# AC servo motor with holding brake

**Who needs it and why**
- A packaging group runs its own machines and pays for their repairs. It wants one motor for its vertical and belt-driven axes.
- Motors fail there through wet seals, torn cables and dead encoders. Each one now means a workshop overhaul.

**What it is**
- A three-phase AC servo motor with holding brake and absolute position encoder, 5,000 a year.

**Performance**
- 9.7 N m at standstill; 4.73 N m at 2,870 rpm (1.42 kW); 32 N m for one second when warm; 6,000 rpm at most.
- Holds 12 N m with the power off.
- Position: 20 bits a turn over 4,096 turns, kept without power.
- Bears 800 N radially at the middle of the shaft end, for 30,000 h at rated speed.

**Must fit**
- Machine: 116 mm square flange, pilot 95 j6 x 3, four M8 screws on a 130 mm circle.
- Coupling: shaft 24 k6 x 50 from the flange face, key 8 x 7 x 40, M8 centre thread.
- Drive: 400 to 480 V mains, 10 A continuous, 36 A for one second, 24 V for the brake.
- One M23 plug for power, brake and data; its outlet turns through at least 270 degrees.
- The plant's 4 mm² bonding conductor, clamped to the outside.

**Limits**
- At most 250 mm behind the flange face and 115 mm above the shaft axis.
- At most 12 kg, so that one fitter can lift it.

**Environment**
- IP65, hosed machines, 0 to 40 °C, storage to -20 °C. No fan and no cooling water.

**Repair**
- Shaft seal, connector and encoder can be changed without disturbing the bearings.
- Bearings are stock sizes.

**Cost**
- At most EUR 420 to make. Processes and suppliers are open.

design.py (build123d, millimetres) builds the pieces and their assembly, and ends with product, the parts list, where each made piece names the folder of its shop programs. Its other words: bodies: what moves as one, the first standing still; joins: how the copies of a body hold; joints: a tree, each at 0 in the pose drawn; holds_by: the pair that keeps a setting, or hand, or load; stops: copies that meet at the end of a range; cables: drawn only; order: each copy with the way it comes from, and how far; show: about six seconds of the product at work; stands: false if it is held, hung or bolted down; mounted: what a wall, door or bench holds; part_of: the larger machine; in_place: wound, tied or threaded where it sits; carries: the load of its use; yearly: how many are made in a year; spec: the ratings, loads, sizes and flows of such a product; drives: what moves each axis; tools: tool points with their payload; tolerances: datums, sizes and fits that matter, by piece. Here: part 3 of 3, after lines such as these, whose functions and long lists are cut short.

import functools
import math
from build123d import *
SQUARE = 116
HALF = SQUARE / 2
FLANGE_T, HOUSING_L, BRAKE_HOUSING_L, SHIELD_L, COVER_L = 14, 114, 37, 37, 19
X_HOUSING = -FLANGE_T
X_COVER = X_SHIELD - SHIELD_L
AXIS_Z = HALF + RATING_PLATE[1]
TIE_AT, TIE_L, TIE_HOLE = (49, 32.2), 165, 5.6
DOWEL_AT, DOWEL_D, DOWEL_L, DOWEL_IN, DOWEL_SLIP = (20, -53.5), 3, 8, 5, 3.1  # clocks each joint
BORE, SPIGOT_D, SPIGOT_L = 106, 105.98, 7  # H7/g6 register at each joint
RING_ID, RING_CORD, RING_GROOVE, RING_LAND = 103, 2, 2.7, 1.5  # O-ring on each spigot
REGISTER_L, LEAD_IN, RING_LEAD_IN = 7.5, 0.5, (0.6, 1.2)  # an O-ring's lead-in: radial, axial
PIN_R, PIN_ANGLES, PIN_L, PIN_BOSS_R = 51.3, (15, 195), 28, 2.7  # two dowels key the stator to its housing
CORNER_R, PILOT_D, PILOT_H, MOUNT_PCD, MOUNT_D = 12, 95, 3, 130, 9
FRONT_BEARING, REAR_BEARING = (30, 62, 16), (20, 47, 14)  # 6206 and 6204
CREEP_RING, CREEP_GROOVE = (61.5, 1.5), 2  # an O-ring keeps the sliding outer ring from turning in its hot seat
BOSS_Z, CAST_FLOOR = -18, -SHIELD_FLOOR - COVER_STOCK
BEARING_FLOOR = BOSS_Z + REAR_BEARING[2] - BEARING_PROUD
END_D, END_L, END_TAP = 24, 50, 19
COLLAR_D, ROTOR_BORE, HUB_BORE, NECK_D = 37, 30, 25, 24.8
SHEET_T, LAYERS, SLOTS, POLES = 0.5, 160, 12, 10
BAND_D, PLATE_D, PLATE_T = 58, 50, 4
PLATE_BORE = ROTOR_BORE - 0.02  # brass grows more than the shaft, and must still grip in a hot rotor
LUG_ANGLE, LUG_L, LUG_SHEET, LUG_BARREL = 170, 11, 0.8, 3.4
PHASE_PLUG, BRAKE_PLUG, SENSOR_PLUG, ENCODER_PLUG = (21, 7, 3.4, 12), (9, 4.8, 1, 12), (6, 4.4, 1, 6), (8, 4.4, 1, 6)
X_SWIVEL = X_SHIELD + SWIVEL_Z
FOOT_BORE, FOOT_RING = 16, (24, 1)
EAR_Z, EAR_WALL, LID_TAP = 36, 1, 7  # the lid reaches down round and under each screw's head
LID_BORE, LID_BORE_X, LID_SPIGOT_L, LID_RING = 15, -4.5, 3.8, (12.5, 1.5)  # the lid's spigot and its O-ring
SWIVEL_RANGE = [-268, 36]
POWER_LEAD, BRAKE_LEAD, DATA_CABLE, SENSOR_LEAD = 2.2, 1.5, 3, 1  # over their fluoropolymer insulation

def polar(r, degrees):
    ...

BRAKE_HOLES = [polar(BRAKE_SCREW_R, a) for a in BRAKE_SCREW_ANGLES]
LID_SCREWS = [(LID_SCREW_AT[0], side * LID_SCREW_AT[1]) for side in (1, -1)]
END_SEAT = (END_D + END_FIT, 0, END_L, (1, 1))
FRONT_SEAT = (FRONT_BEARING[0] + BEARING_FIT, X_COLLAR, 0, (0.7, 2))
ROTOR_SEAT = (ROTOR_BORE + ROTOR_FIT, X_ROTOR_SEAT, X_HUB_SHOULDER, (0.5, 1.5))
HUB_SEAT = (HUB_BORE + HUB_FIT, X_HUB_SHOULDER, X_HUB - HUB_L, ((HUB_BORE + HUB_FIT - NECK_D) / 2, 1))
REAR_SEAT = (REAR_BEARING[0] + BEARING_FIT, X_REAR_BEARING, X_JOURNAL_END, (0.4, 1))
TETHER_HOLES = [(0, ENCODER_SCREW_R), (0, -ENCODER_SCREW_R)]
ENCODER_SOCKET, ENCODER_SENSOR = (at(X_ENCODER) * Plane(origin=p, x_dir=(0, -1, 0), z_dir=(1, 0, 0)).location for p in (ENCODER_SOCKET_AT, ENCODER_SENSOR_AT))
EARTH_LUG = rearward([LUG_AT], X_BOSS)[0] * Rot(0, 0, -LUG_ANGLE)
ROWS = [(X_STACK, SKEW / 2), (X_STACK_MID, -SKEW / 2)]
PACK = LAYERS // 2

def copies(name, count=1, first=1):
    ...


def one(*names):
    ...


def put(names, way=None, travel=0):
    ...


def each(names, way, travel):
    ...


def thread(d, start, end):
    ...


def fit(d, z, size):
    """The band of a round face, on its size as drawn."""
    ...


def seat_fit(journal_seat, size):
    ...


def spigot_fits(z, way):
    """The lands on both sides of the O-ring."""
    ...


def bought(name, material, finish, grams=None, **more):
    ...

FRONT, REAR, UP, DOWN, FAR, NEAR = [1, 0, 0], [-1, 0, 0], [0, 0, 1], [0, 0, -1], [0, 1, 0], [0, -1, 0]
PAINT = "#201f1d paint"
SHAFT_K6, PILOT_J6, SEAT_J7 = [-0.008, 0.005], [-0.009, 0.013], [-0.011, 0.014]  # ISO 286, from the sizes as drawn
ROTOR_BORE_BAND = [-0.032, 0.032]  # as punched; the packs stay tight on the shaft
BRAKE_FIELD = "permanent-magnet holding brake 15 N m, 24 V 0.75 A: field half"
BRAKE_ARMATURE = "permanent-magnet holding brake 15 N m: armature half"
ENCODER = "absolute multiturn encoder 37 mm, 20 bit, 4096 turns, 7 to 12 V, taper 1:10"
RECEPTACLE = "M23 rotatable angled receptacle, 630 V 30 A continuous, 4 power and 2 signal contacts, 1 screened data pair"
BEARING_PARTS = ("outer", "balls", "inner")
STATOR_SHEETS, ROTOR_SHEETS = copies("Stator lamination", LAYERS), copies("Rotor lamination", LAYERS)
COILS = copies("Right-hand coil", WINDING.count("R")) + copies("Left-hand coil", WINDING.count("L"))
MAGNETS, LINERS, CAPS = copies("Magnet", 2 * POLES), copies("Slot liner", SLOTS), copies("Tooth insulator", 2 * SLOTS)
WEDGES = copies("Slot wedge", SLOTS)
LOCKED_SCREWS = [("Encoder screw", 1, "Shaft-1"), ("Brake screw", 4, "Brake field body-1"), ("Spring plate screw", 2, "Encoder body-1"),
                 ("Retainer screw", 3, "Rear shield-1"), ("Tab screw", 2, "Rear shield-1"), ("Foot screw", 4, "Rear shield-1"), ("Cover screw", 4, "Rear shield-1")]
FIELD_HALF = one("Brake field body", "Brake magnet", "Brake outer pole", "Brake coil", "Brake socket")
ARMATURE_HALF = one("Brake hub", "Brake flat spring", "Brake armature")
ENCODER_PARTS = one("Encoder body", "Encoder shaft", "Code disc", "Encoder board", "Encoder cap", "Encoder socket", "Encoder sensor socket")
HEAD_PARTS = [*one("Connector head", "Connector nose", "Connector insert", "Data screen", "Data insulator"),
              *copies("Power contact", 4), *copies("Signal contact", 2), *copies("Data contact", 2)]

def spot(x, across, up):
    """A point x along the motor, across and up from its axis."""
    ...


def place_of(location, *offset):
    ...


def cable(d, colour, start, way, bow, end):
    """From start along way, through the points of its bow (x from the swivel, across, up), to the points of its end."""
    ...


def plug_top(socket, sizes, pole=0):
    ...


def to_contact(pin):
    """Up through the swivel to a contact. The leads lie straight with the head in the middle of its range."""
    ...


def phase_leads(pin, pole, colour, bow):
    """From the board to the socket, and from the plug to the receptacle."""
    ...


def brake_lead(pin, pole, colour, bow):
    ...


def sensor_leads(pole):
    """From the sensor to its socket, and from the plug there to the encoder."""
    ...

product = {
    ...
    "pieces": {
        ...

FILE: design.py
        "Shaft key": bought("parallel key DIN 6885 A 8x7x40", "steel C45", "steel"),
        "Hub key": bought("parallel key DIN 6885 A 8x7x20", "steel C45", "steel"),
        "Brake shim": bought("shim ring DIN 988 25x35x0.5", "steel DC01", "steel"),
        "Brake field body": bought(BRAKE_FIELD, "mild steel S235", "zinc steel", 412, threads=[thread(4, (*xy, 0), (*xy, 8)) for xy in BRAKE_HOLES]),
        "Brake magnet": bought(BRAKE_FIELD, "neodymium", "nickel", 20),  # poled along the axis
        "Brake outer pole": bought(BRAKE_FIELD, "mild steel S235", "zinc steel", 142),
        "Brake coil": bought(BRAKE_FIELD, "copper", "copper", 135),  # 835 turns of 0.33 wire
        "Brake socket": bought(BRAKE_FIELD, "PPS-GF40", "#e6d9b0 plastic", 0.8),
        "Brake hub": bought(BRAKE_ARMATURE, "steel C45", "blackened steel", 165),
        "Brake flat spring": bought(BRAKE_ARMATURE, "spring steel", "steel", 7),
        "Brake armature": bought(BRAKE_ARMATURE, "mild steel S235", "steel", 93),
        "Encoder body": bought(ENCODER, "aluminium 6061-T6", "aluminium", 45, threads=[thread(2.5, (*xy, 0), (*xy, -6)) for xy in TETHER_HOLES]),
        "Encoder shaft": bought(ENCODER, "stainless steel 303", "stainless steel", 17),
        "Code disc": bought(ENCODER, "glass", "clear", 1.4),
        "Encoder board": bought(ENCODER, "FR4", "green plastic", 4),
        "Encoder cap": bought(ENCODER, "PBT-GF30", "grey plastic", 3),
        "Encoder socket": bought(ENCODER, "PPS-GF40", "#e6d9b0 plastic", 0.5),
        "Encoder sensor socket": bought(ENCODER, "PPS-GF40", "#e6d9b0 plastic", 0.3),
        "Connector foot": bought(RECEPTACLE, "zinc", PAINT, 23),
        "Connector head": bought(RECEPTACLE, "zinc", PAINT, 95,
                                 threads=[thread(2.5, (*xy, EAR_Z), (*xy, EAR_Z - LID_TAP)) for xy in LID_SCREWS]),
        "Connector lid": bought(RECEPTACLE, "zinc", PAINT, 15),
        "Connector nose": bought(RECEPTACLE, "brass C360", "chrome", 15),
        "Connector insert": bought(RECEPTACLE, "PA6-GF30 V0", "orange plastic", 4),
        "Power contact": bought(RECEPTACLE, "brass C360", "brass", 0.7),
        "Signal contact": bought(RECEPTACLE, "brass C360", "brass", 0.2),
        "Data screen": bought(RECEPTACLE, "brass C360", "nickel", 0.7),
        "Data insulator": bought(RECEPTACLE, "PBT-GF30", "white plastic", 0.3),
        "Data contact": bought(RECEPTACLE, "brass C360", "brass", 0.1),
        "Snap ring": bought(RECEPTACLE, "spring steel", "steel", 0.2, flexible=True),
        "Earth lug": bought("crimp ring terminal M4, 1.5 mm2", "copper", "tin", 0.8),
        "Lock washer": bought("spring lock washer M5, 8.8 x 1", "spring steel", "blackened steel"),
        "Lug washer": bought("spring lock washer M4, 7 x 0.8", "spring steel", "zinc steel"),
        "Earth washer": {"bought": "ISO7089 M5", "finish": "blackened steel"},
        "Lead sleeve": bought("silicone tube, bore 21.3, wall 0.8, cut to length", "silicone", "#b5482e rubber"),
        "Rating plate": bought("self-adhesive aluminium rating plate 64 x 36", "aluminium 1050-H14", "aluminium"),
        "Housing seal": {"bought": f"ORING {RING_ID}x{RING_CORD}", "material": "rubber FKM"},
        "Cover seal": bought("O-ring 116 x 1.5, 70 Shore A", "rubber FKM", "black rubber"),
        "Bearing O-ring": {"bought": "ORING {}x{}".format(*CREEP_RING), "material": "rubber FKM"},
        "Foot seal": {"bought": "ORING {}x{}".format(*FOOT_RING), "material": "rubber FKM"},
        "Lid seal": {"bought": "ORING {}x{}".format(*LID_RING), "material": "rubber FKM"},
        "Swivel seal": {"bought": "ORING 16.5x1.5", "material": "rubber FKM"},
        "Nose seal": {"bought": "ORING 20.5x1.5", "material": "rubber FKM"},
        "Dowel": {"bought": f"ISO2338 {DOWEL_D}x{DOWEL_L}"},
        "Stator dowel": {"bought": f"ISO2338 {DOWEL_D}x{PIN_L}"},
        "Tie screw": bought(f"long socket cap screw M5 x {TIE_L}, class 8.8", "bolt steel 23MnB4", "blackened steel",
                            threads=[{**thread(5, (0, 0, 22 - TIE_L), (0, 0, -TIE_L)), "male": True}]),
        "Cover screw": {"bought": "ISO4762 M4x10", "finish": "blackened steel"},
        "Clamp screw": {"bought": "ISO4762 M5x16", "finish": "blackened steel"},
        "Earth screw": {"bought": "ISO4762 M5x10", "finish": "blackened steel"},
        "Foot screw": {"bought": "ISO7045 M3x12", "finish": "blackened steel"},
        "Lid screw": {"bought": "ISO7045 M2.5x6", "finish": "blackened steel"},
        "Retainer screw": {"bought": "ISO4762 M4x10"},
        "Brake screw": {"bought": "ISO4762 M4x10"},
        "Encoder screw": {"bought": "ISO4762 M4x14"},
        "Spring plate screw": {"bought": "ISO4762 M2.5x5"},
        "Tab screw": {"bought": "ISO7045 M3x8"},
        "Lug screw": {"bought": "ISO4762 M4x10"},
    },
    "tolerances": {
        "Shaft": {"features": [seat_fit(END_SEAT, SHAFT_K6), seat_fit(FRONT_SEAT, SHAFT_K6), seat_fit(REAR_SEAT, SHAFT_K6),
                               seat_fit(ROTOR_SEAT, "js6"), seat_fit(HUB_SEAT, "js6")]},
        "Rotor lamination": {"features": [fit(ROTOR_BORE, SHEET_T / 2, ROTOR_BORE_BAND)]},
        "Balancing plate": {"features": [fit(PLATE_BORE, PLATE_T / 2, "H7")]},
        "Flange": {"features": [fit(PILOT_D, PILOT_H / 2, PILOT_J6), *spigot_fits(X_HOUSING, -1)]},
        "Stator housing": {"features": [fit(BORE, z, "H7") for z in (-REGISTER_L / 2, -HOUSING_L / 2)]},
        "Brake housing": {"features": [fit(BORE, REGISTER_L / 2 - BRAKE_HOUSING_L, "H7"), *spigot_fits(0, 1)]},
        "Rear shield": {"features": [fit(REAR_BEARING[1], (BOSS_Z + BEARING_FLOOR) / 2, SEAT_J7), *spigot_fits(0, 1)]},
    },
    "bodies": {
        "frame": ["Flange-1"],
        "rotor": [*one("Shaft", "Shaft key", "Hub key", "Front bearing inner", "Front bearing balls", "Rear bearing inner", "Rear bearing balls", "Circlip"),
                  *one("Brake shim", "Encoder shaft", "Code disc", "Encoder screw"),
                  *ROTOR_SHEETS, *MAGNETS, *copies("Rotor band", 2), *copies("Balancing plate", 2), *ARMATURE_HALF],
        "head": [*HEAD_PARTS, *one("Connector lid", "Lid seal", "Swivel seal", "Nose seal"), *copies("Lid screw", 2)],
    },
    "joins": [
        # The laminations carry bonding varnish and are baked to packs; the rotor packs are pressed on.
        # The housing is shrunk on over a film of heat-conducting class F epoxy
        *[[a, b, "glue"] for stack in (STATOR_SHEETS, ROTOR_SHEETS[:PACK], ROTOR_SHEETS[PACK:]) for a, b in zip(stack, stack[1:])],
        *[[sheet, "Stator housing-1", "press"] for sheet in STATOR_SHEETS],
        *[[sheet, "Shaft-1", "press"] for sheet in ROTOR_SHEETS],
        *[[name, "Potting-1", "glue"] for name in (*COILS, *CAPS, *WEDGES, *one("Connection board", "Stator housing", "Temperature sensor", "Phase duct", "Sensor tube"))],
        *[[name, "Connection board-1", "solder"] for name in COILS],
        ["Phase socket-1", "Phase duct-1", "glue"],
        ["Sensor socket-1", "Sensor tube-1", "glue"],
        *[[dowel, "Stator housing-1", "press"] for dowel in copies("Stator dowel", 2)],
        *[[magnet, ROTOR_SHEETS[k // POLES * PACK + PACK // 2], "glue"] for k, magnet in enumerate(MAGNETS)],
        *[[magnet, f"Rotor band-{k // POLES + 1}", "glue"] for k, magnet in enumerate(MAGNETS)],
        *[[name, "Shaft-1", "press"] for name in (*copies("Balancing plate", 2), *one("Front bearing inner", "Rear bearing inner", "Brake hub", "Shaft key", "Hub key"))],
        *[[dowel, host, "press"] for dowel, host in zip(copies("Dowel", 5), one("Flange", "Brake housing", "Rear shield", "Rear shield", "Rear shield"))],
        *[[f"{name} plug-1", f"{name} socket-1", "press"] for name in ("Phase", "Brake", "Sensor", "Encoder")],
        ["Sensor plug-2", "Encoder sensor socket-1", "press"],
        *[[screw, host, "glue"] for name, count, host in LOCKED_SCREWS for screw in copies(name, count)],  # medium thread locker, which a key undoes
        ["Lead sleeve-1", "Rear shield-1", "glue"],
        ["Shaft seal-1", "Flange-1", "press"],
        ["Rating plate-1", "Stator housing-1", "glue"],
    ],
    "joints": [
        {"name": "shaft", "type": "hinge", "on": "frame", "moves": "rotor", "at": spot(0, 0, 0), "axis": FRONT},
        {"name": "swivel", "type": "hinge", "on": "frame", "moves": "head", "at": spot(X_SWIVEL, 0, HALF), "axis": UP, "range": SWIVEL_RANGE,
         "holds_by": ["Swivel seal-1", "Connector foot-1"]},
    ],
    "stops": [{"joint": "swivel", "at": end, "between": ["Connector head-1", "Connector foot-1"]} for end in SWIVEL_RANGE],
    # 1.33 N m/A: 9.7 N m at standstill, 4.73 N m at 2870 rpm, 32 N m peak when warm; 6000 rpm at most.
    "drives": [{"joint": "shaft", "by": ["Right-hand coil-1", "Magnet-1"], "rated": 4.73, "peak": 32, "speed": 36000, "brake": True}],
    "tools": [{"on": "Shaft-1", "at": spot(END_L / 2, 0, 0), "payload_kg": 80}],
    "carries": [{"on": ["Shaft-1"], "newtons": 800}],

    # Rails, all from the drive in its cabinet through the one M23 plug; its stop input takes the torque off and drops the brake supply:
    #   U, V, W  400 to 480 V inverter, 7.85 A standing, 32.7 A peak for a second: power contacts, 1.5 mm2 leads, 40 A plug, leads in the duct, board,
    #            12 coils in double star. The receptacle's 30 A are continuous; a second at the peak warms its contacts by 3 degrees
    #   PE       power contact, 1.5 mm2 lead, lug on the rear shield
    #   brake    24 V 0.75 A from the drive's brake output: two signal contacts, two leads, brake plug, brake coil
    #   encoder  7 to 12 V, 0.15 A on the data pair: two data contacts in their screen, a twisted and screened pair, encoder plug
    #   Pt1000   1 mA from the encoder: two plugs and their leads, two leads in the tube, sensor; all on the side away from the phases
    # The fuses and the current limit are the drive's; it trips on the Pt1000 before the winding reaches 155 degrees.
    # At either stop of the swivel the leads are twisted by 152 degrees, which draws 2 out of their loose bows in the rear shield.
    "cables": [
        *phase_leads("U", -1, "brown", [(-15, -39, 0), (-12, -22, 19), (-9, -12, 31)]),
        *phase_leads("V", 0, "black", [(-15, -38, 6), (-11, -25, 20), (-6, -13, 33)]),
        *phase_leads("W", 1, "grey", [(-14, -39, 12), (-8, -25, 25), (-2, -13, 35)]),
        cable(POWER_LEAD, "green", place_of(EARTH_LUG, LUG_L, 0, LUG_BARREL / 2), [0, *polar(1, LUG_ANGLE)], [(-4, 7, 36)], to_contact("PE")),
        brake_lead("brake+", -1, "red", [(-8, -7, 32), (-2, -13, 31), (4, -9, 36)]),
        brake_lead("brake-", 1, "blue", [(-14, 2, 35), (-15, 11, 36), (-5, 11, 38)]),
        cable(DATA_CABLE, "violet", plug_top(ENCODER_SOCKET, ENCODER_PLUG), FAR, [(-22, 34, 14), (-12, 22, 32), (-1, 9, 37)], to_contact("data")),
        *sensor_leads(-1), *sensor_leads(1),
    ],
    "order": [
        # The phase leads are crimped into their socket, drawn through duct and board, soldered and cut flush; the sensor's are crimped beyond their tube
        {"group": "board", "steps": [
            put(one("Connection board")), put(one("Temperature sensor"), REAR, 10), put(one("Phase duct", "Sensor tube"), REAR, 5),
            put(one("Phase socket", "Sensor socket"), REAR, 6)]},
        {"group": "winding", "steps": [
            put(STATOR_SHEETS[:1]), *each(STATOR_SHEETS[1:], REAR, 2), put(LINERS, REAR, 90), put(CAPS[:SLOTS], FRONT, 10), put(CAPS[SLOTS:], REAR, 10),
            {"put": COILS, "in_place": "wound"}, put(WEDGES, REAR, 100), put(["@board"], REAR, 12)]},
        {"group": "stator", "steps": [
            put(one("Stator housing")), put(copies("Stator dowel", 2), FRONT, 40), put(["@winding"], REAR, 110), {"put": one("Potting"), "in_place": "poured"}]},
        *[{"group": f"pack {k + 1}", "steps": [put(pack[:1]), *each(pack[1:], REAR, 2)]} for k, pack in enumerate((ROTOR_SHEETS[:PACK], ROTOR_SHEETS[PACK:]))],
        {"group": "rotor", "steps": [
            put(one("Shaft")), put(["Balancing plate-1"], REAR, 170), put(["@pack 1"], REAR, 170), put(["@pack 2"], REAR, 130), put(["Balancing plate-2"], REAR, 90),
            *[put([magnet], [0, *polar(1, ROWS[k // POLES][1] + k * 360 / POLES)], 10) for k, magnet in enumerate(MAGNETS)],
            *[{"put": [wrap], "in_place": "wound"} for wrap in copies("Rotor band", 2)],
            # The shim sets the brake's gap. It is picked from the measured shaft, armature half and rear end (inner ring to poles)
            put(one("Brake shim"), REAR, 80), put(one("Hub key"), FAR, 10),
            # After curing and balancing, the front bearing is pressed on by its inner ring, with the anvil under the rear journal's shoulder
            put([f"Front bearing {part}-1" for part in BEARING_PARTS], FRONT, 85)]},
        # The rear bearing goes into the warm shield by its outer ring
        {"group": "rear end", "steps": [
            put(one("Rear shield")), put(["Dowel-3"], FRONT, 10), put(copies("Dowel", 2, 4), REAR, 10), put(["Housing seal-3"], FRONT, 10),
            put(one("Lead sleeve"), UP, 12), put([f"Rear bearing {part}-1" for part in BEARING_PARTS], REAR, 35),
            put(one("Bearing retainer"), REAR, 22), put(copies("Retainer screw", 3), REAR, 30),
            put(FIELD_HALF, FRONT, 22), put(copies("Brake screw", 4), REAR, 45)]},
        {"group": "brake housing", "steps": [put(one("Brake housing")), put(["Dowel-2"], FRONT, 10), put(["Housing seal-2"], FRONT, 10)]},
        {"group": "flange", "steps": [
            put(one("Flange")), put(["Dowel-1"], REAR, 10), put(["Housing seal-1"], REAR, 15), put(one("Wave spring"), REAR, 22), put(one("Bearing O-ring"), REAR, 12)]},
        {"group": "encoder", "steps": [put(ENCODER_PARTS), put(one("Spring plate"), FRONT, 10), put(copies("Spring plate screw", 2), FRONT, 12)]},
        {"group": "cover", "steps": [put(one("Encoder cover")), put(one("Cover seal"), FRONT, 4)]},
        {"group": "foot", "steps": [put(one("Connector foot")), put(one("Foot seal"), DOWN, 3), put(one("Snap ring"), UP, 10)]},
        {"group": "lid", "steps": [put(one("Connector lid")), put(one("Lid seal"), DOWN, 5)]},
        {"group": "head", "steps": [
            put(HEAD_PARTS), put(["@lid"], UP, 8), put(copies("Lid screw", 2), UP, 12), put(one("Nose seal"), REAR, 18), put(one("Swivel seal"), DOWN, 10)]},
        # The flange slides onto the front bearing. The rotor then stands with its drive end in a sleeve, which is the anvil under the shaft's shoulder;
        # the sleeve and a rod in the rear centre hold it against the magnets' pull while the stator comes down on guides.
        put(["@rotor"]), put(["@flange"], FRONT, 85), put(["@stator"], REAR, 200), put(ARMATURE_HALF, REAR, 80), put(["@brake housing"], REAR, 85),
        # The rear end is pressed on by a tube on its bearing's inner ring; the stator's two sockets come through the shield's floor by themselves.
        # With 24 V on the brake, the shaft must then turn without drag.
        put(["@rear end"], REAR, 62), put(one("Circlip"), REAR, 20), put(copies("Tie screw", 4), REAR, 200),
        # The encoder is aligned to the poles with current in the winding, before its screws are tightened
        put(["@encoder"], REAR, 22), put(one("Encoder screw"), REAR, 28), put(copies("Tab screw", 2), REAR, 30),
        put(["@foot"], UP, 10), put(copies("Foot screw", 4), UP, 20), put(["@head"], UP, 15),
        put(one("Earth lug"), REAR, 22), put(one("Lug washer"), REAR, 22), put(one("Lug screw"), REAR, 30),
        put(one("Phase plug", "Brake plug", "Sensor plug"), REAR, 35), put(["Encoder plug-1", "Sensor plug-2"], FAR, 8),
        put(["@cover"], REAR, 18), put(copies("Cover screw", 4), REAR, 28),
        put(one("Shaft seal"), FRONT, 62), put(one("Shaft key"), FAR, 10), put(one("Earth block", "Earth washer"), UP, 10), put(one("Earth clamp"), UP, 12),
        put(copies("Lock washer", 2), UP, 10), put(one("Clamp screw", "Earth screw"), UP, 20), put(one("Rating plate"), DOWN, 5),
    ],
    "show": [
        {"move": {"swivel": -180}, "seconds": 1.2},
        {"move": {"shaft": 90}, "seconds": 0.6},
        {"move": {"shaft": -90}, "seconds": 0.8},
        {"move": {"shaft": 1080}, "seconds": 2.4, "steady": True},
        {"move": {"swivel": 0}, "seconds": 1},
    ],
    "spec": {
        "grams": 10500,
        "size": [END_L - X_COVER + COVER_L, SQUARE, AXIS_Z + 100],
        "volts": 400, "watts": 1420, "ip": 65,
        "mates": [["Flange-1", f"PCD {MOUNT_PCD}"]],
        "loads": [{"joint": "shaft", "newton_metres": 32}, {"on": "Shaft-1", "newtons": 800, "way": DOWN, "at": spot(END_L / 2, 0, 0)}],
    },
}
